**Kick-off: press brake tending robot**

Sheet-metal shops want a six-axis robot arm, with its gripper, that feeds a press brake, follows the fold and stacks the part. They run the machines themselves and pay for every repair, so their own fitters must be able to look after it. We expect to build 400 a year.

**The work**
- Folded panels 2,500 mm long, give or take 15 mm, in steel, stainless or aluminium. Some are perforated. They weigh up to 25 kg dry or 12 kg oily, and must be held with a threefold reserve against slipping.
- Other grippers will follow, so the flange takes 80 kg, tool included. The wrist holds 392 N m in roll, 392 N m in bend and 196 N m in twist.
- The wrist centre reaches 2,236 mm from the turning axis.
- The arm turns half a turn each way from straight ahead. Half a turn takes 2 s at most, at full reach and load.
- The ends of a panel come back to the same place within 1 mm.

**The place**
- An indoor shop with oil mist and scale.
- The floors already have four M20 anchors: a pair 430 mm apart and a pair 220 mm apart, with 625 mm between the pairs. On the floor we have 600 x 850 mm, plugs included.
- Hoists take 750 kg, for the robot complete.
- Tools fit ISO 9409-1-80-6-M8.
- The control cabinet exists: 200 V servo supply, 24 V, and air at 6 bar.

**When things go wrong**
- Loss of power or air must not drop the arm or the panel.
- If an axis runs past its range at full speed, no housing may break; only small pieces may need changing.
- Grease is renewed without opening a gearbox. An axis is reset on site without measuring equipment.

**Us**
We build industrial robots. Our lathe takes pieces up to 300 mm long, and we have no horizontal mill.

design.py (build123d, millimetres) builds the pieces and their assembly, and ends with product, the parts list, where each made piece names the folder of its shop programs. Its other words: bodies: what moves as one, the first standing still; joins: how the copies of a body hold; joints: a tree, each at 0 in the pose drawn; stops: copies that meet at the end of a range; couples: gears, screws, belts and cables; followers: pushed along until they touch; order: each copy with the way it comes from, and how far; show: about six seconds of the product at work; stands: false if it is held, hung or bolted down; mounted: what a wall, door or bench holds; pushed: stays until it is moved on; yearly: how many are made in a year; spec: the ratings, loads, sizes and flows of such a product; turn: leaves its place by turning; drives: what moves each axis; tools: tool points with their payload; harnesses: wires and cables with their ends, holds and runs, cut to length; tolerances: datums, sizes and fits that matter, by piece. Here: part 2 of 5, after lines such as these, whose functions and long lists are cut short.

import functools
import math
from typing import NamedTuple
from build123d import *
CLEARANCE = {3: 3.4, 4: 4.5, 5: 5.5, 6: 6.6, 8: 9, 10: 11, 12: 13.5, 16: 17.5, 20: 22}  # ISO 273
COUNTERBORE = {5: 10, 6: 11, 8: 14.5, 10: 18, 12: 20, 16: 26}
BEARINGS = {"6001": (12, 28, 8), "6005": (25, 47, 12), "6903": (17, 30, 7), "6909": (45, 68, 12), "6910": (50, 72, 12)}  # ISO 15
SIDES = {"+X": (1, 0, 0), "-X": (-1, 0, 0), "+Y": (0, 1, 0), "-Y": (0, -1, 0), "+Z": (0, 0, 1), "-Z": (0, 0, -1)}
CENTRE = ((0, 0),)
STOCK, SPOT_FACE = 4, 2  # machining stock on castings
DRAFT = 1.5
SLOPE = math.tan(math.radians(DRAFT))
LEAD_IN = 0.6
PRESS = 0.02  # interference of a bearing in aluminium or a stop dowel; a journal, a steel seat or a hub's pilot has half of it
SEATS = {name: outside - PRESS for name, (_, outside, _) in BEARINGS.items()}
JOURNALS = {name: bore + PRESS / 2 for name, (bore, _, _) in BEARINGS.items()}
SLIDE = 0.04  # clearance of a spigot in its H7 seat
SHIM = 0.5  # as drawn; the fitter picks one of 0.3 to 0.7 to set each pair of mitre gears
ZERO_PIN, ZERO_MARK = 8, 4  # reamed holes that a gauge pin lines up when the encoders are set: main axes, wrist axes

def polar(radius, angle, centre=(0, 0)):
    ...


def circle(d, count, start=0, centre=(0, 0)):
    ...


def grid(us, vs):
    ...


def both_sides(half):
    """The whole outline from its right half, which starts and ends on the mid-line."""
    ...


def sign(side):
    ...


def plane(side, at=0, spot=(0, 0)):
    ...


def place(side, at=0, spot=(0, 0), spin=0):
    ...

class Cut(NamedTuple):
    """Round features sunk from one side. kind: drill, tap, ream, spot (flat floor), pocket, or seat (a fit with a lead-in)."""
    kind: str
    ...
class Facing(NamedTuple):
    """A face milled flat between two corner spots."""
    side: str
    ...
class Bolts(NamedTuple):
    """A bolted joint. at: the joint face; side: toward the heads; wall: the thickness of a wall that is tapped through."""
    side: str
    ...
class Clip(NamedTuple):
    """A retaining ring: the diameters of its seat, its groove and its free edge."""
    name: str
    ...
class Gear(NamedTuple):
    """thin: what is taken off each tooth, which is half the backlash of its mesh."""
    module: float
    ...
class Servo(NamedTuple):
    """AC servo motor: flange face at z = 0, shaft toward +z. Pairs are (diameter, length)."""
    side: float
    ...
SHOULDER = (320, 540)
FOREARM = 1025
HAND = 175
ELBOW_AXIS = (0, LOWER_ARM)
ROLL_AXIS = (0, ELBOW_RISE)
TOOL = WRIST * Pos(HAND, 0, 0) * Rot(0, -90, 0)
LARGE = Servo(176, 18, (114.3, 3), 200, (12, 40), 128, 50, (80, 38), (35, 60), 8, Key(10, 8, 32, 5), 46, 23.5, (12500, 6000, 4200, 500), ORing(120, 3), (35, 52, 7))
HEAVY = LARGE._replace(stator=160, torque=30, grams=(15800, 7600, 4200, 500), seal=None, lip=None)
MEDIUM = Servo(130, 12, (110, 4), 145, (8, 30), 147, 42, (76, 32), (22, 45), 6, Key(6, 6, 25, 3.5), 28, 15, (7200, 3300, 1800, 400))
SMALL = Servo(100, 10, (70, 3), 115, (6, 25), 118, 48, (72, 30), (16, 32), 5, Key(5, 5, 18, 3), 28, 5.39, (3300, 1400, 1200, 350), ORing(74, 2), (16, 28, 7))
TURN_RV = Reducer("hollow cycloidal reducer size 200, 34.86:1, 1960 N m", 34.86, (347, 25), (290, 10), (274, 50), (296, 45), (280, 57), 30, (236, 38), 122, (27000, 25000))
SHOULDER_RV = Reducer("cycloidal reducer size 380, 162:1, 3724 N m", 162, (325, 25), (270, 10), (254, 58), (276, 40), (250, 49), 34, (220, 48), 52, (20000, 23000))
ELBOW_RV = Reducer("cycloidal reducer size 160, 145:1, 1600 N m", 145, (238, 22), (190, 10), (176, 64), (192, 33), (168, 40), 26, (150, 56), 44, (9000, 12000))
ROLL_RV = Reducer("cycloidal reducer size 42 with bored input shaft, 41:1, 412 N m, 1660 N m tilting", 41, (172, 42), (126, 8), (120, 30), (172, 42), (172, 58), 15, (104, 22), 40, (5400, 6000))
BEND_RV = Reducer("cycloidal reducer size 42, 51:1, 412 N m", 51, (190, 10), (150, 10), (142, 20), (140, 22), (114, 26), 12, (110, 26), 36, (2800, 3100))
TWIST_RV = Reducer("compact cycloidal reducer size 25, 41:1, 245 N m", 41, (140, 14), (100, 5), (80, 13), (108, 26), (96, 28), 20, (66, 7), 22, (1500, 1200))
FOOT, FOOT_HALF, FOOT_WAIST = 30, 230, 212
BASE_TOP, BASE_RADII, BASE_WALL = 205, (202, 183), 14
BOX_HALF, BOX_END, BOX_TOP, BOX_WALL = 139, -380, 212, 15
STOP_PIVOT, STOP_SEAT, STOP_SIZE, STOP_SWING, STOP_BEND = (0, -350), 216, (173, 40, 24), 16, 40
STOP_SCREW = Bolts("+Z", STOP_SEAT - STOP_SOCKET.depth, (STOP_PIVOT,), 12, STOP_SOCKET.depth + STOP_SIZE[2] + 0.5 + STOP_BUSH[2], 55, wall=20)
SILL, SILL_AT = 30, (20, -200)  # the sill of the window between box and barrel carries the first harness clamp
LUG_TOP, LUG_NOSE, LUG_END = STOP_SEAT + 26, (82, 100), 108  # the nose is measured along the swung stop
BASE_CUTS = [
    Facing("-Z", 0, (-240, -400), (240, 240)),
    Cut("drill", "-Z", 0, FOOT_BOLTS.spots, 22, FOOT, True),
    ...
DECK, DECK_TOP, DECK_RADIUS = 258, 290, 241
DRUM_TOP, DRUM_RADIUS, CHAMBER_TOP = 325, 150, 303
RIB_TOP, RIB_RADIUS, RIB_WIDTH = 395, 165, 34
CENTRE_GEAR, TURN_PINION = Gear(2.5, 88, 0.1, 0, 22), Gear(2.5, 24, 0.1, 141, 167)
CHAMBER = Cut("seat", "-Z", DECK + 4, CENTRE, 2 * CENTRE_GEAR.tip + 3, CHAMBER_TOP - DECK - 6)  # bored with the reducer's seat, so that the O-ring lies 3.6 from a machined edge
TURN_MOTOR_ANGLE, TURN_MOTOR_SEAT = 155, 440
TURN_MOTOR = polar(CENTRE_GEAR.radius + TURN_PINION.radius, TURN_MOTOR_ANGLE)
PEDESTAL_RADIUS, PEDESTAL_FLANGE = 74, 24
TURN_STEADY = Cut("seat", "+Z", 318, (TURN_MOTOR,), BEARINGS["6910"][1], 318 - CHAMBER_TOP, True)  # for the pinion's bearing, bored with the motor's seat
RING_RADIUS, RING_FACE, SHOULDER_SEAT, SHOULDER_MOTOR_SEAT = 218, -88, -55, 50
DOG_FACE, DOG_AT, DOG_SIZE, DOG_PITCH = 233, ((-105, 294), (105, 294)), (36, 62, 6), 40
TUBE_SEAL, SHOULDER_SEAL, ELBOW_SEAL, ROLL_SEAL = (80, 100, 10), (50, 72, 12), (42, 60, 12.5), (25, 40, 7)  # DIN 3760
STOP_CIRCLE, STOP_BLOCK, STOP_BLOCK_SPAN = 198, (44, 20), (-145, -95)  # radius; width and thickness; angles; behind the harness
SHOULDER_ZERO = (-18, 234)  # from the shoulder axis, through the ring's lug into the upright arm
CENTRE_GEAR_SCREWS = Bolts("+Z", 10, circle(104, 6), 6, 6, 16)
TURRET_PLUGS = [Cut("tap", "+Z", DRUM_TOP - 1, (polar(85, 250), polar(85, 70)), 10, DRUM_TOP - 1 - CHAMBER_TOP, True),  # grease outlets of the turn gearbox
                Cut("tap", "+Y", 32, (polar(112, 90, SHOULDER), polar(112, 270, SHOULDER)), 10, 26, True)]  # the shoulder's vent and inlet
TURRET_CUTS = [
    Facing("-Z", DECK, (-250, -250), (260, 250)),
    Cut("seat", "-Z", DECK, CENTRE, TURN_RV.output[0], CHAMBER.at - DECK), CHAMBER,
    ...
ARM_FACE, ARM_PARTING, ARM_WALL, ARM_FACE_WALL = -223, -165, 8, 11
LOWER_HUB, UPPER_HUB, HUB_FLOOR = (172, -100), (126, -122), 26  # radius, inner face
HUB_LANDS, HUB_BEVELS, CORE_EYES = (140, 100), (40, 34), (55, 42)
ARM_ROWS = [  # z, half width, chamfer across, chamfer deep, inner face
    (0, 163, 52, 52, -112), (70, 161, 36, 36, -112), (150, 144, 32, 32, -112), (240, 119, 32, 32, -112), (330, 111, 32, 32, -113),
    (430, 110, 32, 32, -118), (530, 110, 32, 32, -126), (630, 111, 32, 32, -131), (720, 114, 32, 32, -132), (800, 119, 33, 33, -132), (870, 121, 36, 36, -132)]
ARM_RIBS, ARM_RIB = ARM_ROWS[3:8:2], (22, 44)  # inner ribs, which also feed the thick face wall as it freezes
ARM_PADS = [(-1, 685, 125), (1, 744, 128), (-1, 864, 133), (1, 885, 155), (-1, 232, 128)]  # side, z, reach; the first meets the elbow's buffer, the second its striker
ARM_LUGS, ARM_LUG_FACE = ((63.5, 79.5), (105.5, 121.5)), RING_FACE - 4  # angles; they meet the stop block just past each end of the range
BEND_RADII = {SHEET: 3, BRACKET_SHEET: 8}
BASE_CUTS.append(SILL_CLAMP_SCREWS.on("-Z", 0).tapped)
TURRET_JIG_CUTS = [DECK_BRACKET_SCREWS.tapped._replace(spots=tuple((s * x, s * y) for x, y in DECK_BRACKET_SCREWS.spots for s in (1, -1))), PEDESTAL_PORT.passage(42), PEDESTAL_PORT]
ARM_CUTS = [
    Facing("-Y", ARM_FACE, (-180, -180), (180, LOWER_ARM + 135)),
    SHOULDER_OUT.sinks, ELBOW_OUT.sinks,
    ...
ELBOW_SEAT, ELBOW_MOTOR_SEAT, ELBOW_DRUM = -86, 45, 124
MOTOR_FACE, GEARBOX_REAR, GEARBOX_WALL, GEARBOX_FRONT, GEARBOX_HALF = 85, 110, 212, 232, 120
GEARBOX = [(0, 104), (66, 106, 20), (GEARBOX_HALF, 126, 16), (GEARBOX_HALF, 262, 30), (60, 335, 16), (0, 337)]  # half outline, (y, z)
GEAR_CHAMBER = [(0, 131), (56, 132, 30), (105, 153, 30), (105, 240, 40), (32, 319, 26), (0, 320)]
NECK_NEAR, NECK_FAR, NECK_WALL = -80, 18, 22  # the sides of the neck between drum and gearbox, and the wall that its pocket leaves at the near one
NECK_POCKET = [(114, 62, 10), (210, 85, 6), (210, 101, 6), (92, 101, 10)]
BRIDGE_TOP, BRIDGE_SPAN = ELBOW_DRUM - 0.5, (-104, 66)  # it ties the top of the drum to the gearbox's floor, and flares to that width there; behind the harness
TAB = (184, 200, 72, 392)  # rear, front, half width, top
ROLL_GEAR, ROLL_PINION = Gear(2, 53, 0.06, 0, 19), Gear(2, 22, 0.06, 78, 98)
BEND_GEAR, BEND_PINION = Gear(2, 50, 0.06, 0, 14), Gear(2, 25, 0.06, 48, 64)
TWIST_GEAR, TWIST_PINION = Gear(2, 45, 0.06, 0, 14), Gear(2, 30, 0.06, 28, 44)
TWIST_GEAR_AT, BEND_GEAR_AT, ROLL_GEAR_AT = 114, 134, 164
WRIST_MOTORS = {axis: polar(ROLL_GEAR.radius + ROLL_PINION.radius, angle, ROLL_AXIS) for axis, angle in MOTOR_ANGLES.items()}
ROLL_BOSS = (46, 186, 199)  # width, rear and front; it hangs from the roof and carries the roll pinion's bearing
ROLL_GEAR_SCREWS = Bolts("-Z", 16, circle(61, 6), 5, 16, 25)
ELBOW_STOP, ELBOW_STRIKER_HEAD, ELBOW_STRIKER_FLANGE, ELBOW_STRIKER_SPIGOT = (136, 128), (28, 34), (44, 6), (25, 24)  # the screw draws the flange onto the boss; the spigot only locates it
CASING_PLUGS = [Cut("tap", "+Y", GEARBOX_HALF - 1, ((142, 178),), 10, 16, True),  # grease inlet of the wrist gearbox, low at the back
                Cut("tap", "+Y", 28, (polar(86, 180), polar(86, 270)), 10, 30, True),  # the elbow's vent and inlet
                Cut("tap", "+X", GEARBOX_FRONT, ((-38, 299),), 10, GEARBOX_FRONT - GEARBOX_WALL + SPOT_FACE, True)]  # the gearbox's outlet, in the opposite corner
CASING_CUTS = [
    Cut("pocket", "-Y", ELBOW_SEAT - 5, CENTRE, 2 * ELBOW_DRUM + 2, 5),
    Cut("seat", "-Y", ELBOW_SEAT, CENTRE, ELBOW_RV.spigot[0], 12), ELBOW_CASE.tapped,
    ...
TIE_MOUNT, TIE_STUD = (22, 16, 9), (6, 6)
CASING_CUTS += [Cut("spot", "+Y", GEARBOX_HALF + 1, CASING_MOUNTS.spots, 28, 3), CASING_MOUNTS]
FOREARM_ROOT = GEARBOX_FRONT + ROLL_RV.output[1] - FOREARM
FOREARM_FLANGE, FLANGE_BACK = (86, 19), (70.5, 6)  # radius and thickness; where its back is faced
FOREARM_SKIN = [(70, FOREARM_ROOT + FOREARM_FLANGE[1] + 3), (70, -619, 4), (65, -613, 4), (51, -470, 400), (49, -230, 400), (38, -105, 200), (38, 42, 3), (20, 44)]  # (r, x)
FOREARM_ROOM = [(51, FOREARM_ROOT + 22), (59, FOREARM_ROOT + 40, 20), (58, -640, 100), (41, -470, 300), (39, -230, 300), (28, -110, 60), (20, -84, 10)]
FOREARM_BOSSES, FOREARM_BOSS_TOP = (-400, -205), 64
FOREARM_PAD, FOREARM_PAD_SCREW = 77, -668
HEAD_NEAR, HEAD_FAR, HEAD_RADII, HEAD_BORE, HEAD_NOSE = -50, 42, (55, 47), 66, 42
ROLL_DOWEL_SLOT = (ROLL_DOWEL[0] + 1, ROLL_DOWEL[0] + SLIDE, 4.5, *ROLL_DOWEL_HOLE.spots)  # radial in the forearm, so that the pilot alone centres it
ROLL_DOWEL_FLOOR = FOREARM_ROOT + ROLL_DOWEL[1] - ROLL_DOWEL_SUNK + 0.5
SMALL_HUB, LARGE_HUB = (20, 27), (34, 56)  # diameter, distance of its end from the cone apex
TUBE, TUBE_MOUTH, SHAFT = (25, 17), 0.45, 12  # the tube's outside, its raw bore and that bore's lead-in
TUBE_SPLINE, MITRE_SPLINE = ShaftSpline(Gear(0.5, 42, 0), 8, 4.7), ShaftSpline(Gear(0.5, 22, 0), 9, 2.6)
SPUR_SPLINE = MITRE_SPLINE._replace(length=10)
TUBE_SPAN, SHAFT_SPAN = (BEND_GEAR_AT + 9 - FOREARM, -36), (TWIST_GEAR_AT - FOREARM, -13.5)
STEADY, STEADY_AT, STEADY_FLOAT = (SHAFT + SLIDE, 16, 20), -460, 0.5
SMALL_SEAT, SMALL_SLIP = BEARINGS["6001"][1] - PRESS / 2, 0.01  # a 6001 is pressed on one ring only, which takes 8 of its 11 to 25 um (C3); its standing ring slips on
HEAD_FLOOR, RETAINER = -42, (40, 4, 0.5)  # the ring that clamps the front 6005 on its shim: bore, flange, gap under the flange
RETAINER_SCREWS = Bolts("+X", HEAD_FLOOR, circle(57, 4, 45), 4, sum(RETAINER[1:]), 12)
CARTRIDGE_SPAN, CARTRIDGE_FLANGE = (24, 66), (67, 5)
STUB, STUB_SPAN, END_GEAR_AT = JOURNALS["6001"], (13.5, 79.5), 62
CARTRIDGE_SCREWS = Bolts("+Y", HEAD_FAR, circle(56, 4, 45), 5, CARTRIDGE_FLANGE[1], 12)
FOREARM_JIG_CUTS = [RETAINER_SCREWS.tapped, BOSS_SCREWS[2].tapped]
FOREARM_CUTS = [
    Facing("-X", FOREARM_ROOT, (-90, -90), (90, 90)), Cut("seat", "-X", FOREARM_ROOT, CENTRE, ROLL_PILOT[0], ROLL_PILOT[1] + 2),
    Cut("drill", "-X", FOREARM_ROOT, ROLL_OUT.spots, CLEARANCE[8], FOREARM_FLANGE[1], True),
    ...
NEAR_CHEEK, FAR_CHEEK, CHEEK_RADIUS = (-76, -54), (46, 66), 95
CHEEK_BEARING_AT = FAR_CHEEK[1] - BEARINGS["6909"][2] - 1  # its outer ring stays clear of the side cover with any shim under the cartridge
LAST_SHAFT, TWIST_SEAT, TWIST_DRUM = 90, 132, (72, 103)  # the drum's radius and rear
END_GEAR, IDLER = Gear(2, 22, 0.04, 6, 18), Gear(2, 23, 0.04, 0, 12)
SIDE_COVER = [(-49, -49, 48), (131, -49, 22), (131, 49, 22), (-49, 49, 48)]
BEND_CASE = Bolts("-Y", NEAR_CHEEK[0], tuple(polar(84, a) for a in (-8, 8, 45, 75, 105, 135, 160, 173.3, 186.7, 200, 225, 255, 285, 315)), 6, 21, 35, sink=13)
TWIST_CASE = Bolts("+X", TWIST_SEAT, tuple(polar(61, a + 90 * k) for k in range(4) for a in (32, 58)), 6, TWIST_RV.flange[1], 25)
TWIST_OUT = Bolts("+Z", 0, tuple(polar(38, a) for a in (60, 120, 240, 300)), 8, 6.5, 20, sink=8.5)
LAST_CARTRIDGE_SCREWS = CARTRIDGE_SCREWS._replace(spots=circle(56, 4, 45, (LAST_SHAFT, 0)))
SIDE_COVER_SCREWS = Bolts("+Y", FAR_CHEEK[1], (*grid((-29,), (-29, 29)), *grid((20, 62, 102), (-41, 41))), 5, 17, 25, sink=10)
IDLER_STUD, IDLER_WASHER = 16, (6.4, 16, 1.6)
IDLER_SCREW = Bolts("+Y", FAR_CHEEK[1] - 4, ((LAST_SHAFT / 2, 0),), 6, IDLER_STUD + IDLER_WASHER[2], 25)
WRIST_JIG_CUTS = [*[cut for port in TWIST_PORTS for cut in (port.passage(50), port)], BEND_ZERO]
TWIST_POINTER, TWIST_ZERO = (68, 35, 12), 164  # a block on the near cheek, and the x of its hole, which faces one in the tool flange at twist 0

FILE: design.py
TWIST_POINTER_SCREWS = Bolts("-Y", NEAR_CHEEK[0], grid((110, 123), (0,)), 5, 6.5, 16, sink=5.5)
TWIST_POINTER_DOWEL = (4, 20)  # two, m6 in H7, hold the eye within 0.015, which is 0.02 degrees
TWIST_POINTER_DOWELS = Cut("ream", "-Y", NEAR_CHEEK[0], ((106, -11), (126, 11)), TWIST_POINTER_DOWEL[0], TWIST_POINTER_DOWEL[1] - TWIST_POINTER[2])
WRIST_CUTS = [
    Facing("-Y", NEAR_CHEEK[0], (-100, -100), (140, 100)),
    Cut("seat", "-Y", NEAR_CHEEK[0], CENTRE, BEND_RV.spigot[0], NEAR_CHEEK[1] - NEAR_CHEEK[0] - 1), BEND_CASE.tapped._replace(depth=16), TWIST_POINTER_SCREWS.tapped, TWIST_POINTER_DOWELS,
    Facing("+Y", FAR_CHEEK[1], (-55, -55), (145, 55)),
    Cut("seat", "+Y", FAR_CHEEK[1], CENTRE, SEATS["6909"], FAR_CHEEK[1] - FAR_CHEEK[0], True),
    Cut("pocket", "+Y", FAR_CHEEK[1], ((LAST_SHAFT, 0),), CARTRIDGE_FLANGE[0] + 1, FAR_CHEEK[1] - HEAD_FAR),
    Cut("seat", "+Y", HEAD_FAR, ((LAST_SHAFT, 0),), BEARINGS["6909"][0], HEAD_FAR + 24), LAST_CARTRIDGE_SCREWS.tapped,
    Cut("seat", "+Y", FAR_CHEEK[1], IDLER_SCREW.spots, 16, 4), IDLER_SCREW.tapped, SIDE_COVER_SCREWS.tapped,
    Facing("+X", TWIST_SEAT, (-80, -80), (80, 80)),
    Cut("seat", "+X", TWIST_SEAT, CENTRE, TWIST_RV.spigot[0], 6), Cut("pocket", "+X", TWIST_SEAT - 6, CENTRE, TWIST_RV.back[0] + 1, 8),
    Cut("pocket", "+X", TWIST_SEAT - 14, CENTRE, 47, 20), TWIST_CASE.tapped]
FLANGE_AT = TWIST_SEAT + TWIST_RV.output[1]
FLANGE_THICK = HAND - FLANGE_AT
FLANGE_PILOT, FLANGE_PLAY = (40, 3), 0.15  # the reducer's pilot leaves the flange room to find its dowel
FLANGE_PIN = 40
TOOL_CIRCLE = circle(2 * FLANGE_PIN, 6, 30)  # ISO 9409-1-80-6-M8
FLANGE_ZERO = Cut("ream", "-X", -50, ((0, TWIST_ZERO - FLANGE_AT),), ZERO_MARK, 3.5)
FLANGE_CUTS = [Cut("tap", "+Z", FLANGE_THICK, TOOL_CIRCLE, 8, FLANGE_THICK, True), TWIST_OUT.sinks, TWIST_OUT.holes,
               Cut("ream", "+Z", FLANGE_THICK, ((FLANGE_PIN, 0),), 8, FLANGE_THICK, True), Cut("ream", "+Z", FLANGE_THICK, ((-FLANGE_PIN, 0),), 6, 10)]

# ---------------------------------------------------------------- gripper: origin on the flange face
ADAPTER_SPAN, ADAPTER_FACES = (-95, 180), (-15, 3)
BEAM, BEAM_WALLS, BEAM_HALF = (160, 50), (6, 3), 1320
CROSS_ARM, CROSS_WALL, CROSS_SPAN = 60, 6, (-262, 80)
PUSH_X, PUSH_Z = -220, ADAPTER_FACES[0] - CROSS_ARM / 2
CHEEK_SHEET, CHEEK_DEPTH = 8, 50
CHEEK_ROW = [sum(ADAPTER_SPAN) / 2 + 40 * k for k in range(-3, 4)]
CHEEK_SCREWS = [Bolts(side, sign(side) * BEAM[0] / 2, grid(CHEEK_ROW, (-6,)), 6, CHEEK_SHEET, 20) for side in ("-X", "+X")]
BEAM_SCREWS = [row._replace(spots=grid(CHEEK_ROW, (-34,)), length=14, wall=BEAM_WALLS[0]) for row in CHEEK_SCREWS]
TOOL_SCREWS = Bolts("-Z", 0, tuple((v, u) for u, v in TOOL_CIRCLE), 8, 6.5, 20, sink=8.5)
VALVE_AT, VALVE_SIZE = (-36, 143), (72, 72, 52)
VALVE_SCREWS = Bolts("+Z", ADAPTER_FACES[1], tuple((VALVE_AT[0] + s * 27, VALVE_AT[1] - s * 27) for s in (-1, 1)), 5, 6, 16, sink=VALVE_SIZE[2] - 6)
YOKE, YOKE_WALLS = (-4, 130, 68), (6, 10)  # from, to, width; legs, web
CYLINDER, CYLINDER_PILOT, ROD, STROKE, PUSHED = (64, 156), (40, 29), 20, 50, 10  # ISO 15552, bore 50
PAD, PAD_HUB, PAD_AT, PAD_RUBBER = (90, 13), (32, 18), -64, 5
PAD_BACKING = 3  # the rubber is bonded to a tapped disc, and is changed with it
PAD_SCREWS = Bolts("+Z", 0, circle(70, 4, 45), 4, PAD[1], 16, wall=PAD_BACKING)
ROD_THREAD, ROD_PITCH = 16, 1.5
YOKE_SCREWS = Bolts("+Y", CROSS_ARM / 2, grid((-22, 0, 22), (5, 18)), 5, YOKE_WALLS[0], 12, wall=CROSS_WALL)
CYLINDER_SCREWS = Bolts("-Z", YOKE[1], grid((-23.25, 23.25), (-23.25, 23.25)), 8, YOKE_WALLS[1], 25)
PUSHERS = [TOOL * place(side, sign(side) * (BEAM_HALF + CROSS_ARM / 2), (PUSH_X, PUSH_Z)) for side in ("-Y", "+Y")]
GUIDE_BUSH, BUSH_END, BUSH_CLIP = (30, 36, 8), -CROSS_ARM / 2 - 4, Clip("circlip DIN 471 30 x 1.5", 30, 28.6, 35.6, 1.5)
BUSH_GROOVE = BUSH_CLIP.beside(-CROSS_ARM / 2, -1)
PAD_PIN, PIN_BUSH = (12, 80), (12 + SLIDE, 16, 8)  # a pin beside the rod keeps the pad from turning
PAD_PIN_HOLE = Cut("ream", "+Z", PAD[1], ((33, 0),), PAD_PIN[0], PAD[1], True)
SENSOR, SENSOR_FOOT, SENSOR_SLOT = (6, 4.5), (2.5, 6.5), (25, 12)  # the piston's position sensor and its foot, high and wide; floor and middle of its T-slot
ADAPTER_MOUNTS = Cut("tap", "+Z", ADAPTER_FACES[1], ((62, 168),), TIE_STUD[0], 9)
ADAPTER_CUTS = [
    Cut("seat", "+Z", ADAPTER_FACES[1], CENTRE, 100, ADAPTER_FACES[1]), Cut("ream", "+Z", 0, ((0, 40),), 8, -ADAPTER_FACES[0], True), VALVE_SCREWS.tapped,
    ADAPTER_MOUNTS, TOOL_SCREWS.sinks, TOOL_SCREWS.holes, *[row.tapped for row in CHEEK_SCREWS]]
BEAM_MOUNTS = Cut("tap", "+X", BEAM[0] / 2, grid([s * y for s in (-1, 1) for y in (300, 620, 940, 1260)], (-40,)), TIE_STUD[0], BEAM_WALLS[0], True)
BEAM_CUTS = [*[row.tapped for row in BEAM_SCREWS], BEAM_MOUNTS]
CROSS_MOUNTS = Cut("tap", "+Z", CROSS_ARM / 2, ((170, 0),), TIE_STUD[0], CROSS_WALL, True)
CROSS_ARM_CUTS = [Cut("seat", "+Z", CROSS_ARM / 2, CENTRE, GUIDE_BUSH[0], CROSS_ARM, True), Cut("ream", "+Z", CROSS_ARM / 2, PAD_PIN_HOLE.spots, PIN_BUSH[1], CROSS_ARM, True),
                  *[YOKE_SCREWS.on(side, sign(side) * CROSS_ARM / 2).tapped for side in ("+Y", "-Y")], CROSS_MOUNTS]
YOKE_CUTS = [Cut("seat", "+Z", YOKE[1], CENTRE, CYLINDER_PILOT[0], YOKE_WALLS[1], True),
             Cut("drill", "+Z", YOKE[1], CYLINDER_SCREWS.spots, CLEARANCE[8], YOKE_WALLS[1], True),
             *[YOKE_SCREWS.on(side, sign(side) * CROSS_ARM / 2).holes for side in ("+Y", "-Y")]]


# ---------------------------------------------------------------- modelling helpers
def outline(corners, on=Plane.XY):
    """A closed sketch through corners (u, v), or (u, v, radius) where it is rounded."""
    with BuildSketch() as sketch:
        Polygon(*[c[:2] for c in corners], align=None)
        for u, v, radius in (c for c in corners if len(c) > 2):
            fillet(sketch.vertices().sort_by_distance((u, v, 0))[0], radius)
    return on * sketch.face()


def oblong(width, height, radius, centre=(0, 0)):
    return [(centre[0] + u * width / 2, centre[1] + v * height / 2, radius) for u, v in ((-1, -1), (1, -1), (1, 1), (-1, 1))]


def arc_band(start, end, corner=1):
    """The outline of a stretch of the shoulder's stop circle, between two angles."""
    inner, outer = STOP_CIRCLE - STOP_BLOCK[0] / 2, STOP_CIRCLE + STOP_BLOCK[0] / 2
    knee = lambda r: (*polar(r / math.cos(math.radians(end - start) / 2), (start + end) / 2), 0.7 * r)
    return [(*polar(inner, start), corner), (*polar(outer, start), corner), knee(outer), (*polar(outer, end), corner), (*polar(inner, end), corner), knee(inner)]


def chamfered(corners):
    """A turned profile from corners (r, z), or (r, z, size) where it is chamfered."""
    points = []
    for before, corner, after in zip([corners[-1], *corners], corners, [*corners[1:], corners[0]]):
        for other in (before, after) if len(corner) > 2 else ():
            share = corner[2] / math.dist(corner[:2], other[:2])
            points.append((corner[0] + (other[0] - corner[0]) * share, corner[1] + (other[1] - corner[1]) * share))
        points += [corner] * (len(corner) == 2)
    return points


def spin(profile, axis="Z", spot=(0, 0), mode=Mode.ADD):
    """Revolves a profile (r, position along the axis) about the axis through spot."""
    frame = plane("+" + axis, 0, spot)
    section = outline(profile, Plane(frame.origin, x_dir=frame.x_dir, z_dir=-frame.y_dir))
    return revolve(section, Axis(frame.origin, frame.z_dir), mode=mode)


def rod(d, start, end, axis="Z", spot=(0, 0), bore=0, mode=Mode.ADD):
    return spin([(bore / 2, start), (d / 2, start), (d / 2, end), (bore / 2, end)], axis, spot, mode)


def sketch_plane(axis, at):
    return {"X": Plane.YZ.offset(at), "Y": Plane.XZ.offset(-at), "Z": Plane.XY.offset(at)}[axis]


def prism(corners, start, end, axis="Z", mode=Mode.ADD):
    return extrude(outline(corners, sketch_plane(axis, start)), end - start, dir=SIDES["+" + axis], mode=mode)


def drafted(corners, start, end, axis="Z", edge=0, draft=DRAFT):
    """A cast pad that narrows from start to end, its far edge rounded."""
    way = Vector(SIDES[("+" if end > start else "-") + axis])
    foot = outline(corners, sketch_plane(axis, start))
    with BuildPart() as pad:
        extrude(foot if foot.normal_at().dot(way) > 0 else -foot, abs(end - start), taper=draft)
        if edge:
            fillet(pad.faces().sort_by(Axis((0, 0, 0), way))[-1].edges(), edge)
    return pad.part


def parted(corners, parting, ends, axis, edge, draft=DRAFT):
    """A rib or lug across the parting, drafted both ways."""
    return drafted(corners, parting, ends[0], axis, edge, draft) + drafted(corners, parting, ends[1], axis, edge, draft)


def boss(d, start, end, axis, spot, edge=3):
    """A round cast boss with draft."""
    return spin([(0, start), (d / 2 + 2 * SLOPE * abs(end - start), start), (d / 2, end, edge), (0, end)], axis, spot)


def blend(part, radius):
    """Fillets the last feature into the casting."""
    fillet(part.edges(Select.NEW), radius)


def machine(*cuts):
    """Takes faces, seats and holes off the part being built."""
    cutters = []
    for cut in cuts:
        if isinstance(cut, Facing):
            (u0, v0), (u1, v1) = cut.low, cut.high
            cutters.append(prism([(u0, v0), (u1, v0), (u1, v1), (u0, v1)], cut.at, cut.at + sign(cut.side) * cut.stock, cut.side[1], Mode.PRIVATE))
            continue
        r, lead, (drill, deep) = cut.d / 2, LEAD_IN * (cut.kind == "seat"), cut.drilled
        profile = [(0, 0), *([(r + lead, 0)] if lead else []), (r, -lead), (r, -cut.depth)]
        if deep > cut.depth:
            profile += [(drill / 2, -cut.depth), (drill / 2, -deep), (0, -deep - drill / 2 * math.tan(math.radians(20)))]
        else:
            profile += [(0, -cut.depth)]
        cutter = spin(profile, mode=Mode.PRIVATE).solid()
        cutters += [place(cut.side, cut.at, spot) * cutter for spot in cut.spots]
    if cutters:
        add(cutters, mode=Mode.SUBTRACT)


def cut_grooves(*grooves):
    for clip, start, end in grooves:
        rod(max(clip.groove, clip.edge), start, end, bore=min(clip.groove, clip.edge), mode=Mode.SUBTRACT)


def cut_gland(seal, side, at):
    middle = seal.bore + seal.cord
    rod(middle + seal.width, *sorted((at, at - sign(side) * seal.depth)), bore=middle - seal.width, mode=Mode.SUBTRACT)


def tooth_gap(gear, at):
    """The section of the gap between two 20 degree involute teeth, the first of which is centred on +x."""
    base, root = gear.radius * math.cos(math.radians(20)), gear.root
    low, top = max(base, root), gear.tip + 0.3
    flank = [polar(r, tooth_half_angle(gear.radius, gear.teeth, r, gear.thin)) for r in (low, (low + top) / 2, top)]
    foot = polar(root, tooth_half_angle(gear.radius, gear.teeth, low, gear.thin))
    across = lambda p: polar(math.hypot(*p), 360 / gear.teeth - math.degrees(math.atan2(p[1], p[0])))
    with BuildSketch(Plane.XY.offset(at), mode=Mode.PRIVATE) as gap:
        with BuildLine():
            ThreePointArc(*flank)
            ThreePointArc(*map(across, flank))
            Line(flank[2], across(flank[2]))
            Polyline(flank[0], *([foot, across(foot)] if root < base else []), across(flank[0]))
        make_face()
    return gap.sketch.face()


def cut_teeth(gear):
    gap = tooth_gap(gear, gear.start)
    extrude([Rot(0, 0, 360 * k / gear.teeth) * gap for k in range(gear.teeth)], gear.end - gear.start, dir=(0, 0, 1), mode=Mode.SUBTRACT)


def broach_section(spline):
    """The outline of a hub's spline."""
    gear = spline.gear
    flank = [(r, tooth_half_angle(gear.radius, gear.teeth, r, PRESS / 2)) for r in (spline.minor / 2, gear.radius + 0.1, gear.tip + 0.1)]
    return [[polar(r, 360 * k / gear.teeth + hand * angle) for r, angle in flank[::-hand]] for k in range(gear.teeth) for hand in (-1, 1)]


def cut_hub_spline(spline, length):
    flanks = broach_section(spline)
    with BuildSketch(mode=Mode.PRIVATE) as section:
        with BuildLine():
            for flank, after in zip(flanks, [*flanks[1:], flanks[0]]):
                ThreePointArc(*flank)
                Line(flank[2], after[0])
        make_face()
    extrude(section.sketch, length, dir=(0, 0, 1), mode=Mode.SUBTRACT)


def tooth_half_angle(pitch_radius, teeth, r, thin):
    involute = lambda angle: math.tan(angle) - angle
    pressure = math.radians(20)
    rolled = math.acos(min(1, pitch_radius * math.cos(pressure) / r))
    return math.degrees(math.pi / 2 / teeth - thin / 2 / pitch_radius + involute(pressure) - involute(rolled))


def cut_keyway(key, shaft, start, end):
    prism([(0, -key.width / 2), (key.top(shaft), -key.width / 2), (key.top(shaft), key.width / 2), (0, key.width / 2)], start, end, mode=Mode.SUBTRACT)


def key_seat(key, shaft, at):
    """Where a key lies on a shaft along z: on its +x side."""
    return Plane((shaft / 2 - key.sunk, 0, at), x_dir=(0, 0, 1), z_dir=(1, 0, 0))


def cut_keyseats(key, shaft, places):
    with BuildSketch(*[key_seat(key, shaft, at) for at in places], mode=Mode.PRIVATE) as slots:
        SlotOverall(key.length, key.width)
    extrude(slots.sketch, key.height, mode=Mode.SUBTRACT)


def folded(path, thickness):
    """The section of bent sheet along a mid-line."""
    ways = [(Vector(*b) - Vector(*a)).normalized() for a, b in zip(path, path[1:])]
    faces = []
    for hand in (1, -1):
        row = []
        for corner, before, after in zip(path, [ways[0], *ways], [*ways, ways[-1]]):
            middle, turn = (before + after) / (1 + before.dot(after)), before.cross(after).Z
            spot = (corner[0] - hand * middle.Y * thickness / 2, corner[1] + hand * middle.X * thickness / 2)
            row.append((*spot, BEND_RADII[thickness] + thickness * (turn * hand < 0)) if abs(turn) > 1e-6 else spot)
        faces.append(row)
    return faces[0] + faces[1][::-1]


def about(cut, centre):
    """The same holes, measured from another centre."""
    return cut._replace(spots=tuple((u - centre[0], v - centre[1]) for u, v in cut.spots))


# ---------------------------------------------------------------- castings: skin, cored rooms, machining
PRINT = 40  # how far cores reach into the mould

def base_skin():
    side = [(-FOOT_HALF, -FOOT_HALF, 24), (-128, -FOOT_HALF, 20), (-100, -FOOT_WAIST, 20), (100, -FOOT_WAIST, 20), (128, -FOOT_HALF, 20)]
    foot = [(*polar(math.hypot(x, y), math.degrees(math.atan2(y, x)) + turn), r) for turn in (0, 90, 180, 270) for x, y, r in side]
    with BuildPart() as part:
        spin([(0, 0), (BASE_RADII[0], 0), (BASE_RADII[1], BASE_TOP + STOCK), (0, BASE_TOP + STOCK)])
        for angle in (30, 150, 210, 330):  # corner ribs
            spin([(0, 10), (24, 10), (13, 176, 11), (0, 176)], "Z", polar(186, angle))
            blend(part, 8)
        add(drafted(foot, -STOCK, FOOT, edge=4))
        blend(part, 6)
        add(drafted([(-BOX_HALF, BOX_END - 5.8, 8), (BOX_HALF, BOX_END - 5.8, 8), (BOX_HALF, -100, 8), (-BOX_HALF, -100, 8)], -STOCK, BOX_TOP, edge=5, draft=1.1))
        blend(part, 8)
        boss(44, BOX_TOP - 6, STOP_SEAT + 3, "Z", STOP_PIVOT, 2)
        blend(part, 3)
        for hand in (1, -1):  # lugs that catch the swing stop
            front, nose = (polar(along, 90 - STOP_SWING, polar(STOP_SIZE[1] / 2 - 0.2, -STOP_SWING, STOP_PIVOT)) for along in LUG_NOSE)
            heel = (LUG_END, nose[1] + (LUG_END - nose[0]) / math.tan(math.radians(STOP_SWING + STOP_BEND)))
            add(drafted([(hand * x, y, 6) for x, y in (front, nose, heel, (LUG_END, front[1]))][::-hand], BOX_TOP - 4, LUG_TOP, edge=4))
            blend(part, 3)
    return part.part


def base_rooms():
    low, high = (r - BASE_WALL for r in BASE_RADII)
    neck = TURN_RV.spigot[0] / 2 - STOCK
    with BuildPart() as part:
        spin([(0, -PRINT), (low, -PRINT), (low, 10), (high + 2, BASE_TOP - 28, 10), (neck, BASE_TOP - 28), (neck, BASE_TOP + PRINT), (0, BASE_TOP + PRINT)])
        prism(oblong(2 * (BOX_HALF - BOX_WALL), 186, 12, (0, 106)), BOX_END + 18, -215, "Y")
        prism(oblong(224, 152, 12, (0, 108)), BOX_END - PRINT, -300, "Y")
        prism(oblong(190, 140, 20, (0, SILL + 70)), -230, -100, "Y")
        rod(40, STOP_SCREW.at - STOP_SCREW.wall, BOX_TOP, "Z", STOP_PIVOT, mode=Mode.SUBTRACT)
    return part.part


def make_base():
    with BuildPart() as part:
        add(base_skin())
        add(base_rooms(), mode=Mode.SUBTRACT)
        machine(*BASE_CUTS)
    return part.part


def turret_skin():
    half, flange = RIB_WIDTH / 2, TURN_MOTOR_SEAT - PEDESTAL_FLANGE
    with BuildPart() as part:
        spin([(0, DECK - STOCK), (DECK_RADIUS, DECK - STOCK), (DECK_RADIUS - 1, DECK_TOP, 6), (DRUM_RADIUS + 1, DECK_TOP, 10), (DRUM_RADIUS, DRUM_TOP, 6), (0, DRUM_TOP)])
        with BuildPart() as shoulder:
            prism([(108, DECK + 4), (244, DECK + 4, 30), (448, 366), (320, 560), (112, 545), (104, 400, 200)], RING_FACE + 3, 20, "Y")
            fillet(shoulder.faces().filter_by(Axis.Y).edges(), 8)
            spin([(0, RING_FACE), (RING_RADIUS, RING_FACE, 5), (RING_RADIUS, RING_FACE + 35, 8), (186, RING_FACE + 35, 14), (178, 2, 24), (120, 27, 30), (0, 27)], "Y", SHOULDER)
        blend(part, 6)
        for start, arc, foot in ((-110, 94, 6), (-2, 81, 4)):  # ribs that sweep round the deck from the shoulder
            rib = [(RIB_RADIUS - half - 3, DECK_TOP - 5), (RIB_RADIUS + half + 3, DECK_TOP - 5), (RIB_RADIUS + half, RIB_TOP), (RIB_RADIUS - half, RIB_TOP)]
            with BuildPart() as sweep:
                revolve(outline(rib, Plane.XZ.rotated((0, 0, start))), Axis.Z, arc)
                fillet(sweep.edges().filter_by_position(Axis.Z, DECK_TOP, RIB_TOP + 1), 14)
            blend(part, foot)
        for (x, z), hand in ((dog, hand) for dog in DOG_AT for hand in (1, -1)):
            add(drafted(oblong(42, 46, 6, (x, hand * (DOG_FACE + STOCK - 23))), DECK - STOCK, z + 33, edge=3))
            blend(part, 8)
        spin([(0, DECK_TOP - 5), (PEDESTAL_RADIUS + 2, DECK_TOP - 5), (PEDESTAL_RADIUS - 1, flange + 2), (0, flange + 2)], "Z", TURN_MOTOR)
        blend(part, 8)
        add(drafted(oblong(LARGE.side + 4, LARGE.side + 4, 20, TURN_MOTOR), flange, TURN_MOTOR_SEAT + STOCK))
        blend(part, 12)
        add(drafted(oblong(HEAVY.side + 8, HEAVY.side + 8, 20, SHOULDER), 12, SHOULDER_MOTOR_SEAT + STOCK, "Y"))
        blend(part, 4)
        for spot in TURRET_PLUGS[1].spots:
            boss(28, 12, 35, "Y", spot)
        add(drafted(oblong(30, 20, 4, (SHOULDER[0] + SHOULDER_ZERO[0], RING_FACE + 16)), SHOULDER[1] + 205, SHOULDER[1] + 246, edge=2))  # lug for the zero pin
        blend(part, 8)
    return part.part


def turret_rooms():
    chamber, spigot, ledge = CHAMBER.d / 2 - STOCK, SHOULDER_RV.spigot[0] / 2 - STOCK, TURN_STEADY.d / 2 - STOCK
    with BuildPart() as part:
        spin([(0, DECK - PRINT), (chamber, DECK - PRINT), (chamber, CHAMBER_TOP, 4), (44, CHAMBER_TOP), (44, DRUM_TOP + PRINT), (0, DRUM_TOP + PRINT)])
        spin([(0, DECK + 11), (38, DECK + 11, 4), (38, CHAMBER_TOP), (ledge, CHAMBER_TOP), (ledge, TURN_STEADY.at), (44, TURN_STEADY.at, 4),
              (53, DRUM_TOP + 25, 30), (53, TURN_MOTOR_SEAT + PRINT), (0, TURN_MOTOR_SEAT + PRINT)], "Z", TURN_MOTOR)
        spin([(0, RING_FACE - 8), (159, RING_FACE - 8), (159, SHOULDER_SEAT - STOCK, 4), (spigot, SHOULDER_SEAT - STOCK), (spigot, 8, 6), (82, 8, 10), (70, 22, 10),
              (31, 22), (31, SHOULDER_MOTOR_SEAT + 12), (0, SHOULDER_MOTOR_SEAT + 12)], "Y", SHOULDER)
        band = [(*polar(178, angle, SHOULDER), 60) for angle in (-80, -100, -120, -140)]
        prism([(126, 316, 10), (165, 300, 20), (285, 300, 20), (404, 361, 5), (396, 380, 5), *band, (150, 486, 6), (126, 486, 6)], -58, -8, "Y")
        prism([(126, 316, 10), (165, 300, 20), (285, 300, 20), (380, 349, 4), (250, 362, 60), (176, 414, 60), (126, 470, 6)], -10, 6, "Y")
        for spot in ((175, 355), (260, 330)):  # windows that carry this core
            prism(oblong(44, 32, 14, spot), 0, 30, "Y")
    return part.part


def make_turret():
    with BuildPart() as part:
        add(turret_skin())
        add(turret_rooms(), mode=Mode.SUBTRACT)
        machine(*TURRET_CUTS, *TURRET_JIG_CUTS)
    return part.part


def arm_shank(wall):
    """The shank lofted through its rows; with a wall, the room inside it."""
    face = ARM_FACE + ARM_FACE_WALL if wall else ARM_FACE - STOCK + 1
    sections = []
    for z, half, across, deep, inner in ARM_ROWS:
        w = half - wall
        side = [(w - across + (5 if wall else -3), face, 10), (w - 1.5, ARM_FACE + deep + wall / 2, 10), (w, ARM_PARTING), (w - 2, inner - wall, 18 - wall)]
        sections.append(outline([*side, *[(-c[0], *c[1:]) for c in side[::-1]]], Plane.XY.offset(z)))
    return loft(sections)


def lower_arm_skin():
    with BuildPart() as part:
        arm_shank(0)
        for (radius, inner), spot, land, bevel in zip((LOWER_HUB, UPPER_HUB), ((0, 0), ELBOW_AXIS), HUB_LANDS, HUB_BEVELS):
            spin([(0, ARM_FACE - STOCK), (radius - bevel, ARM_FACE - STOCK, 12), (radius - 1, ARM_FACE + bevel - 6, 30), (radius, ARM_PARTING),
                  (radius - 2, inner - 4, 12), (land + 4, inner - 3, 4), (land, inner + STOCK), (0, inner + STOCK)], "Y", spot)
        for hand, z, reach in ARM_PADS:
            add(parted(oblong(40, 38, 4, (hand * (reach - 20), z)), ARM_PARTING, (ARM_PARTING - 22, ARM_PARTING + 28), "Y", 2))
        for span in ARM_LUGS:
            add(drafted(arc_band(*span, 5), ARM_ROWS[2][4] - 4, ARM_LUG_FACE, "Y", 2))
    return part.part


def lower_arm_rooms():
    with BuildPart() as part:
        arm_shank(ARM_WALL)
        for (radius, inner), spot, bevel, eye in zip((LOWER_HUB, UPPER_HUB), ((0, 0), ELBOW_AXIS), HUB_BEVELS, CORE_EYES):
            face, r = ARM_FACE + ARM_FACE_WALL - 0.5, radius - ARM_WALL - 1
            spin([(0, ARM_FACE - PRINT), (eye, ARM_FACE - PRINT), (eye, face), (radius - bevel - 2, face, 8), (r, ARM_FACE + bevel - 2, 20),
                  (r, inner - 15, 8), (0, inner - 15)], "Y", spot)
        for (radius, inner), spot, floor in ((LOWER_HUB, (0, 0), 112), (UPPER_HUB, ELBOW_AXIS, 82)):  # thick floors under the bolts
            spin([(0, inner), (floor + 32, inner), (floor, inner - HUB_FLOOR, 12), (0, inner - HUB_FLOOR)], "Y", spot, Mode.SUBTRACT)
        thick, wide = ARM_RIB
        for (z, half, across, deep, inner), hand in ((row, hand) for row in ARM_RIBS for hand in (1, -1)):
            rib = [(half + 10, ARM_FACE), (half + 10, inner), (half - thick, inner), (half - thick, ARM_FACE + deep + 8, 10), (half - thick - across - 8, ARM_FACE)]
            prism([(hand * x, *rest) for x, *rest in rib][::hand], z - wide / 2, z + wide / 2, mode=Mode.SUBTRACT)
    return part.part


def make_lower_arm():
    with BuildPart() as part:
        add(lower_arm_skin())
        add(lower_arm_rooms(), mode=Mode.SUBTRACT)
        machine(*ARM_CUTS)
    return part.part


def neck_bridge():
    (near, far), floor, end = BRIDGE_SPAN, GEARBOX[0][1], ELBOW_STOP[0]
    top = [(y, BRIDGE_TOP - abs(y) * SLOPE) for y in (far, 0, near)]
    with BuildPart() as part:
        prism([(NECK_NEAR, floor - 20), (NECK_FAR, floor - 20), (NECK_FAR, floor, 6), (far, floor + 2), *top, (near, floor + 4), (NECK_NEAR, floor - 6, 10)], 0, end, "X")
        prism([(0, NECK_NEAR), (80, NECK_NEAR, 50), (GEARBOX_REAR + 2, near), (end, near), (end, far), (GEARBOX_REAR + 6, far), (68, NECK_FAR, 50), (0, 4)], 0, ELBOW_DRUM, mode=Mode.INTERSECT)
    return part.part


def elbow_casing_skin():
    neck = [(0, -60), (84, -86, 30), (135, 48, 40), (212, 68, 20), (226, 90, 12), (226, 150), (GEARBOX_REAR + 3, 150), (GEARBOX_REAR + 3, 96, 8), (0, 96)]
    with BuildPart() as part:
        prism(both_sides(GEARBOX), GEARBOX_REAR - 12, GEARBOX_FRONT + 12, "X")
        ends = [(GEARBOX_REAR - 7, 0), (GEARBOX_REAR - 3, -130), (GEARBOX_FRONT - 16, -130), (GEARBOX_FRONT + 3, -104), (GEARBOX_FRONT + 6, 0)]
        prism([*ends, *[(x, -y) for x, y in ends[-2:0:-1]]], 90, 350, mode=Mode.INTERSECT)
        spin([(0, ELBOW_SEAT - STOCK), (ELBOW_DRUM - 2.5, ELBOW_SEAT - STOCK), (ELBOW_DRUM, 0), (ELBOW_DRUM - 1, 20, 16), (0, 24)], "Y")
        add(drafted(oblong(MEDIUM.side + 6, MEDIUM.side + 6, 16), 10, ELBOW_MOTOR_SEAT + STOCK, "Y"))
        blend(part, 3)
        add(parted(neck, 0, (NECK_NEAR, NECK_FAR), "Y", 6))
        blend(part, 6)
        add(neck_bridge())
        add(parted(oblong(50, 56, 8, (-84, 74)), 0, (-72, 12), "Y", 4))
        blend(part, 8)
        add(parted([(TAB[0] - 1, 300), (TAB[1] + 1, 300), (TAB[1] + 1, TAB[3], 6), (TAB[0] - 1, TAB[3], 6)], 0, (-TAB[2], TAB[2]), "Y", 3))
        blend(part, 4)
        add(drafted(oblong(54, 112, 8, (167, 208)), -100, -GEARBOX_HALF - 5, "Y"))
        boss(46, -70, -GEARBOX_HALF - 5, "Y", ELBOW_STOP, 1)
        for spot in CASING_PLUGS[1].spots:
            boss(26, 10, 31, "Y", spot, 2)
    return part.part


def elbow_casing_rooms():
    spigot, (width, rear, front) = ELBOW_RV.spigot[0] / 2 - STOCK, ROLL_BOSS
    with BuildPart() as part:
        prism(both_sides(GEAR_CHAMBER), GEARBOX_REAR - PRINT, GEARBOX_WALL - SPOT_FACE, "X")
        prism(oblong(width, 2 * width, width / 2 - 1, (0, WRIST_MOTORS["roll"][1] + width / 2)), rear, GEARBOX_WALL, "X", Mode.SUBTRACT)
        rod(ROLL_RV.spigot[0] + STOCK, front, GEARBOX_WALL - SPOT_FACE, "X", ROLL_AXIS)
        prism(NECK_POCKET, NECK_NEAR + NECK_WALL, NECK_FAR + 12, "Y")
        rod(ROLL_RV.spigot[0] - 2 * STOCK, GEARBOX_WALL - 5, GEARBOX_FRONT + PRINT, "X", ROLL_AXIS)
        spin([(0, ELBOW_SEAT - PRINT), (spigot, ELBOW_SEAT - PRINT), (spigot, ELBOW_SEAT + 30, 6), (108, ELBOW_SEAT + 42, 10), (108, 2, 10), (56, 4, 8), (48, 18, 6),
              (25, 18), (25, ELBOW_MOTOR_SEAT + PRINT), (0, ELBOW_MOTOR_SEAT + PRINT)], "Y")
    return part.part


def make_elbow_casing():
    with BuildPart() as part:
        add(elbow_casing_skin())
        add(elbow_casing_rooms(), mode=Mode.SUBTRACT)
        machine(*CASING_CUTS)
    return part.part


def forearm_skin():
    radius, thick = FOREARM_FLANGE
    with BuildPart() as part:
        spin([(0, FOREARM_ROOT - 7), (radius, FOREARM_ROOT - 3), (radius, FOREARM_ROOT + thick + SPOT_FACE), *FOREARM_SKIN, (0, HEAD_NOSE + 3)], "X")
        spin([(0, HEAD_NEAR - 6), (HEAD_RADII[0], HEAD_NEAR - 3), (HEAD_RADII[0], HEAD_NEAR + 22, 6), (HEAD_RADII[1], HEAD_NEAR + 34, 10),
              (HEAD_RADII[1], HEAD_FAR + 3), (0, HEAD_FAR + 6)], "Y")
        blend(part, 8)
        rib = [(FOREARM_ROOT + 24, 64), (FOREARM_ROOT + 34, 83, 8), (-620, 80, 200), (-440, 46)]  # side ribs that run out into the tube
        add(parted([*[(x, -y, *r) for x, y, *r in rib], *rib[::-1]], 0, (-11, 11), "Z", 5, 3))
        for end in (-FOREARM_PAD, FOREARM_PAD):
            add(drafted(oblong(74, 26, 6, (-655, 0)), end * 0.7, end, edge=3, draft=3))
            blend(part, 8)
        for x in FOREARM_BOSSES:
            spin([(0, 40), (26, 40), (11, 58, 14), (10, FOREARM_BOSS_TOP + 2), (0, FOREARM_BOSS_TOP + 2)], "Z", (x, 0))
    return part.part


def forearm_rooms():
    with BuildPart() as part:
        spin([(0, FOREARM_ROOT - PRINT), (FOREARM_ROOM[0][0], FOREARM_ROOT - PRINT), *FOREARM_ROOM, (20, HEAD_FLOOR + STOCK), (30, HEAD_FLOOR + STOCK, 4),
              (30, HEAD_NOSE + PRINT), (0, HEAD_NOSE + PRINT)], "X")
        spin([(0, HEAD_NEAR - PRINT), (28, HEAD_NEAR - PRINT), (28, 0), (19, 0), (19, HEAD_FAR + PRINT), (0, HEAD_FAR + PRINT)], "Y")
    return part.part


def make_forearm():
    with BuildPart() as part:
        add(forearm_skin())
        add(forearm_rooms(), mode=Mode.SUBTRACT)
        back = FOREARM_ROOT + FOREARM_FLANGE[1]
        rod(2 * FOREARM_FLANGE[0] + 2, back, back + FLANGE_BACK[1], "X", bore=2 * FLANGE_BACK[0], mode=Mode.SUBTRACT)
        prism(oblong(*ROLL_DOWEL_SLOT), FOREARM_ROOT, ROLL_DOWEL_FLOOR, "X", Mode.SUBTRACT)
        machine(*FOREARM_CUTS, *FOREARM_JIG_CUTS)
    return part.part


def wrist_body_skin():
    radius, rear = TWIST_DRUM
    end = TWIST_SEAT + STOCK
    with BuildPart() as part:
        spin([(0, NEAR_CHEEK[0] - STOCK), (CHEEK_RADIUS, NEAR_CHEEK[0] - STOCK), (CHEEK_RADIUS, NEAR_CHEEK[1], 4), (0, NEAR_CHEEK[1])], "Y")
        prism([(45, -82), (105, -56, 40), (end, -30), (end, 30), (105, 56, 40), (45, 82)], NEAR_CHEEK[0] - STOCK, NEAR_CHEEK[1], "Y")
        prism([SIDE_COVER[0], (end, SIDE_COVER[1][1], 10), (end, SIDE_COVER[2][1], 10), SIDE_COVER[3]], FAR_CHEEK[0], FAR_CHEEK[1] + STOCK, "Y")
        spin([(0, rear - 22), (36, rear - 22, 10), (radius, rear + 2, 12), (radius, end), (0, end)], "X")
        spin([(0, -40), (31, -40, 10), (31, 18, 6), (37, 26, 4), (37, FAR_CHEEK[0] + 2), (0, FAR_CHEEK[0] + 2)], "Y", (LAST_SHAFT, 0))
        blend(part, 8)
    return part.part


def wrist_body_rooms():
    with BuildPart() as part:
        rod(BEND_RV.spigot[0] - 6, NEAR_CHEEK[0] - 10, NEAR_CHEEK[1] + 2, "Y")
        rod(BEARINGS["6909"][1] - 6, FAR_CHEEK[0] - 2, FAR_CHEEK[1] + 10, "Y")
        spin([(0, -20), (19, -20, 5), (19, HEAD_FAR + 3), (31, HEAD_FAR + 3, 3), (31, FAR_CHEEK[1] + 10), (0, FAR_CHEEK[1] + 10)], "Y", (LAST_SHAFT, 0))
        spin([(0, LAST_SHAFT + 10), (20, LAST_SHAFT + 10), (20, TWIST_SEAT - 11), (37, TWIST_SEAT - 11, 3), (37, TWIST_SEAT + 10), (0, TWIST_SEAT + 10)], "X")
    return part.part


def make_wrist_body():
    with BuildPart() as part:
        add(wrist_body_skin())
        add(wrist_body_rooms(), mode=Mode.SUBTRACT)
        machine(*WRIST_CUTS, *WRIST_JIG_CUTS)
    return part.part


# ---------------------------------------------------------------- gears and shafts
def turned(profile, *cuts, grooves=()):
    with BuildPart() as part:
        spin(profile)
        cut_grooves(*grooves)
        machine(*cuts)
    return part.part


class Pinion(NamedTuple):
    """A gear on a motor's shaft, keyed and kept by an end screw. A long one has a bearing beside its teeth, whose outer ring slides in its seat."""
    motor: Servo
    gear: Gear
    hub: float
    screw: float
    bearing: str = None
    bearing_at: float = 0

    @property
    def end(self):
        return max(self.gear.end, self.bearing_at + BEARINGS[self.bearing][2]) if self.bearing else self.gear.end

    @property
    def bolt(self):
        return Bolts("+Z", self.motor.shaft[1], CENTRE, self.motor.end_thread, self.screw - 2 * self.motor.end_thread, self.screw)

    @property
    def mouth(self):
        return self.motor.pilot[1] + 4

    @property
    def bore(self):
        (d, deep), size = self.motor.shaft, self.motor.end_thread
        seat = self.bolt.level(self.bolt.grip)
        return [(COUNTERBORE[size] / 2, self.end), (COUNTERBORE[size] / 2, seat), (CLEARANCE[size] / 2, seat), (CLEARANCE[size] / 2, deep), (d / 2, deep), (d / 2, self.mouth, LEAD_IN)]

    @property
    def profile(self):
        gear, at = self.gear, self.bearing_at
        before, beyond = [(self.hub / 2, gear.start)], []
        if self.bearing:
            bore, _, width = BEARINGS[self.bearing]
            journal, collar = JOURNALS[self.bearing] / 2, bore / 2 + 1.75
            if at < gear.start:
                before = [(self.hub / 2, at - 1), (journal, at), (journal, at + width), (collar, at + width), (collar, gear.start)]
            else:
                beyond = [(collar, gear.end), (collar, at), (journal, at), (journal, self.end, 0.5)]
        return chamfered([(self.hub / 2, self.mouth, 1), *before, (gear.tip, gear.start, 0.5), (gear.tip, gear.end, 1), *beyond, *self.bore])


PINIONS = {"turn": Pinion(LARGE, TURN_PINION, 49, 110, "6910", 124), "roll": Pinion(SMALL, ROLL_PINION, 30, 70, "6903", 102),
           "bend": Pinion(SMALL, BEND_PINION, 30, 35), "twist": Pinion(SMALL, TWIST_PINION, 30, 16)}
INPUT_GEARS = {"shoulder": Pinion(HEAVY, Gear(2, 16, 0, 72, 134), SHOULDER_SEAL[0], 80), "elbow": Pinion(MEDIUM, Gear(1.5, 16, 0, 105, 155), ELBOW_SEAL[0], 110)}
TURN_SLEEVE, ROLL_SLEEVE, ROLL_HUB = (84, 120), (27, 38), (74, 15)
CENTRE_GEAR_PROFILE = chamfered([(TURN_SLEEVE[1] / 2, 0, LEAD_IN), (CENTRE_GEAR.tip, 0, 0.5), (CENTRE_GEAR.tip, CENTRE_GEAR.end, 1), (58, CENTRE_GEAR.end),
                                 (58, 16), (43, 16), (43, CENTRE_GEAR_SCREWS.at), (TURN_SLEEVE[1] / 2, CENTRE_GEAR_SCREWS.at)])
FLOATING_SEAT = BEARINGS["6005"][1]  # plain through, so that the tube's rear bearing slides as the warm forearm grows
ROLL_GEAR_PROFILE = chamfered([(FLOATING_SEAT / 2, 0, LEAD_IN), (ROLL_GEAR.tip, 0, 1), (ROLL_GEAR.tip, ROLL_GEAR.end, 0.5), (ROLL_HUB[0] / 2, ROLL_GEAR.end, LEAD_IN),
                               (ROLL_HUB[0] / 2, ROLL_GEAR_SCREWS.at), (FLOATING_SEAT / 2, ROLL_GEAR_SCREWS.at)])
TUBE_BORE, SHAFT_BORE, STUB_BORE = TUBE[0] - PRESS / 2, SHAFT - PRESS / 2, STUB - PRESS / 2  # the hubs' pilots, which reach over the splines' reliefs
TWIST_HUB = BEND_GEAR_AT - TWIST_GEAR_AT - 1.5  # it lies between a circlip and the shaft's end washer
PULLER_HOLES = {gear: Cut("tap", "+Z", gear.end, circle(d, 2, 90), size, gear.end - gear.start, True) for gear, d, size in ((BEND_GEAR, 60, 6), (TWIST_GEAR, 60, 6), (END_GEAR, 28, 4))}
BEND_PILOT, END_PILOT = TUBE_SPAN[0] + FOREARM - BEND_GEAR_AT + TUBE_SPLINE.length, STUB_SPAN[1] - END_GEAR_AT - SPUR_SPLINE.length  # where pilot and spline meet
BEND_GEAR_PROFILE = chamfered([(SMALL_SEAT / 2, 0, LEAD_IN), (BEND_GEAR.tip, 0, 1), (BEND_GEAR.tip, BEND_GEAR.end, 0.5), (LARGE_HUB[0] / 2, BEND_GEAR.end),
                               (LARGE_HUB[0] / 2, ROLL_GEAR_AT - BEND_GEAR_AT, 0.5), (TUBE_BORE / 2, ROLL_GEAR_AT - BEND_GEAR_AT, LEAD_IN), (TUBE_BORE / 2, BEND_PILOT),
                               (TUBE_SPLINE.minor / 2, BEND_PILOT, 0.3), (TUBE_SPLINE.minor / 2, 8), (SMALL_SEAT / 2, 8)])
TWIST_GEAR_PROFILE = chamfered([(SPUR_SPLINE.minor / 2, 0), (TWIST_GEAR.tip, 0, 1), (TWIST_GEAR.tip, TWIST_GEAR.end, 0.5), (SMALL_HUB[0] / 2, TWIST_GEAR.end),
                                (SMALL_HUB[0] / 2, TWIST_HUB, 0.5), (SHAFT_BORE / 2, TWIST_HUB, LEAD_IN), (SHAFT_BORE / 2, SPUR_SPLINE.length), (SPUR_SPLINE.minor / 2, SPUR_SPLINE.length)])
END_GEAR_PROFILE = chamfered([(STUB_BORE / 2, 0, LEAD_IN), (SMALL_HUB[0] / 2, 0, 0.5), (SMALL_HUB[0] / 2, END_GEAR.start), (END_GEAR.tip, END_GEAR.start, 0.5),
                              (END_GEAR.tip, END_GEAR.end, 0.5), (SPUR_SPLINE.minor / 2, END_GEAR.end), (SPUR_SPLINE.minor / 2, END_PILOT), (STUB_BORE / 2, END_PILOT)])
IDLER_PROFILE = chamfered([(12, 0), (IDLER.tip, 0, 0.5), (IDLER.tip, IDLER.end, 0.5), (SMALL_SEAT / 2, IDLER.end, LEAD_IN), (SMALL_SEAT / 2, 2), (12, 2)])

IDLER_STUD_PROFILE = chamfered([(3.3, 0), (7.99, 0, 0.5), (7.99, 8), ((SHAFT - SMALL_SLIP) / 2, 8), ((SHAFT - SMALL_SLIP) / 2, IDLER_STUD, 0.5), (3.3, IDLER_STUD)])
STUB_BEARINGS = (SMALL_HUB[1], END_GEAR_AT - 8)
SHAFT_ENDS = SPUR_SPLINE.nose(SHAFT, SHAFT_SPAN[0], 1), MITRE_SPLINE.nose(SHAFT, SHAFT_SPAN[1], -1)[::-1]
TUBE_ENDS = TUBE_SPLINE.nose(TUBE[0], TUBE_SPAN[0], 1), TUBE_SPLINE.nose(TUBE[0], TUBE_SPAN[1], -1)[::-1]
STUB_ENDS = MITRE_SPLINE.nose(STUB, STUB_SPAN[0], 1), SPUR_SPLINE.nose(STUB, STUB_SPAN[1], -1)[::-1]
STUB_COLLAR = [(STUB / 2, STUB_BEARINGS[0] + 8), (7.5, STUB_BEARINGS[0] + 8), (7.5, STUB_BEARINGS[1]), (STUB / 2, STUB_BEARINGS[1])]
STUB_SPLINES = MITRE_SPLINE.teeth(STUB_SPAN[0], 1), SPUR_SPLINE.teeth(STUB_SPAN[1], -1)
SHAFT_SPLINES = SPUR_SPLINE.teeth(SHAFT_SPAN[0], 1), MITRE_SPLINE.teeth(SHAFT_SPAN[1], -1)
TUBE_SPLINES = TUBE_SPLINE.teeth(TUBE_SPAN[0], 1), TUBE_SPLINE.teeth(TUBE_SPAN[1], -1)
CARTRIDGE_SEAT = BEARINGS["6001"][1] + SMALL_SLIP
SPACER_PROFILE = [(11.5, STUB_BEARINGS[0] + 8), (13.9, STUB_BEARINGS[0] + 8), (13.9, STUB_BEARINGS[1]), (11.5, STUB_BEARINGS[1])]
CARTRIDGE_PROFILE = chamfered([(12, CARTRIDGE_SPAN[0]), (19, CARTRIDGE_SPAN[0], 1), (19, HEAD_FAR - 8), (22.49, HEAD_FAR - 8, LEAD_IN), (22.49, HEAD_FAR + SHIM), (CARTRIDGE_FLANGE[0] / 2, HEAD_FAR + SHIM),
                               (CARTRIDGE_FLANGE[0] / 2, HEAD_FAR + CARTRIDGE_FLANGE[1]), (23.5, HEAD_FAR + CARTRIDGE_FLANGE[1]), (23.5, CHEEK_BEARING_AT),
                               (JOURNALS["6909"] / 2, CHEEK_BEARING_AT), (JOURNALS["6909"] / 2, CARTRIDGE_SPAN[1], LEAD_IN),
                               (CARTRIDGE_SEAT / 2, CARTRIDGE_SPAN[1], LEAD_IN), (CARTRIDGE_SEAT / 2, STUB_BEARINGS[0]), (12, STUB_BEARINGS[0])])
CARTRIDGE_HOLES = CARTRIDGE_SCREWS.on("+Z", HEAD_FAR).holes
CARTRIDGE_SHIM = [(22.7, HEAD_FAR), (CARTRIDGE_FLANGE[0] / 2, HEAD_FAR), (CARTRIDGE_FLANGE[0] / 2, HEAD_FAR + SHIM), (22.7, HEAD_FAR + SHIM)]
TUBE_SHIM = (37, 46.9, SHIM)  # DIN 988 37 x 47
STEADY_PROFILE = chamfered([(d / 2, way * STEADY[2] / 2, 0.3) for d, way in zip((*STEADY[:2], *STEADY[1::-1]), (-1, -1, 1, 1))])
RETAINER_HOLES = RETAINER_SCREWS.on("+Z", HEAD_FLOOR + RETAINER[2])._replace(grip=RETAINER[1]).holes
RETAINER_PROFILE = chamfered([(RETAINER[0] / 2, -LARGE_HUB[1]), (TUBE_SHIM[1] / 2, -LARGE_HUB[1], 0.4), (TUBE_SHIM[1] / 2, HEAD_FLOOR + RETAINER[2]), (HEAD_BORE / 2 - 0.5, HEAD_FLOOR + RETAINER[2], 0.3),
                              (HEAD_BORE / 2 - 0.5, RETAINER_HOLES.at, 0.3), (RETAINER[0] / 2, RETAINER_HOLES.at, LEAD_IN)])


def pinion(axis):
    p = PINIONS[axis]
    with BuildPart() as part:
        spin(p.profile)
        cut_teeth(p.gear)
        cut_keyway(p.motor.key, p.motor.shaft[0], p.mouth, p.motor.keyway_end)
    return part.part


def make_turn_pinion():
    return pinion("turn")


def make_roll_pinion():
    return pinion("roll")


def make_bend_pinion():
    return pinion("bend")


def make_twist_pinion():
    return pinion("twist")


def spur_gear(profile, gear, spline=None, cuts=()):
    with BuildPart() as part:
        spin(profile)
        machine(*cuts)
        if spline:
            cut_hub_spline(spline, max(z for _, z in profile))
        cut_teeth(gear)
    return part.part


def make_centre_gear():
    return spur_gear(CENTRE_GEAR_PROFILE, CENTRE_GEAR, cuts=(CENTRE_GEAR_SCREWS.holes,))


def make_roll_gear():
    return spur_gear(ROLL_GEAR_PROFILE, ROLL_GEAR, cuts=(ROLL_GEAR_SCREWS.holes,))


def make_bend_gear():
    return spur_gear(BEND_GEAR_PROFILE, BEND_GEAR, TUBE_SPLINE, [PULLER_HOLES[BEND_GEAR]])


def make_twist_gear():
    return spur_gear(TWIST_GEAR_PROFILE, TWIST_GEAR, SPUR_SPLINE, [PULLER_HOLES[TWIST_GEAR]])


def make_end_gear():
    return spur_gear(END_GEAR_PROFILE, END_GEAR, SPUR_SPLINE, [PULLER_HOLES[END_GEAR]])


def make_idler():
    return spur_gear(IDLER_PROFILE, IDLER)
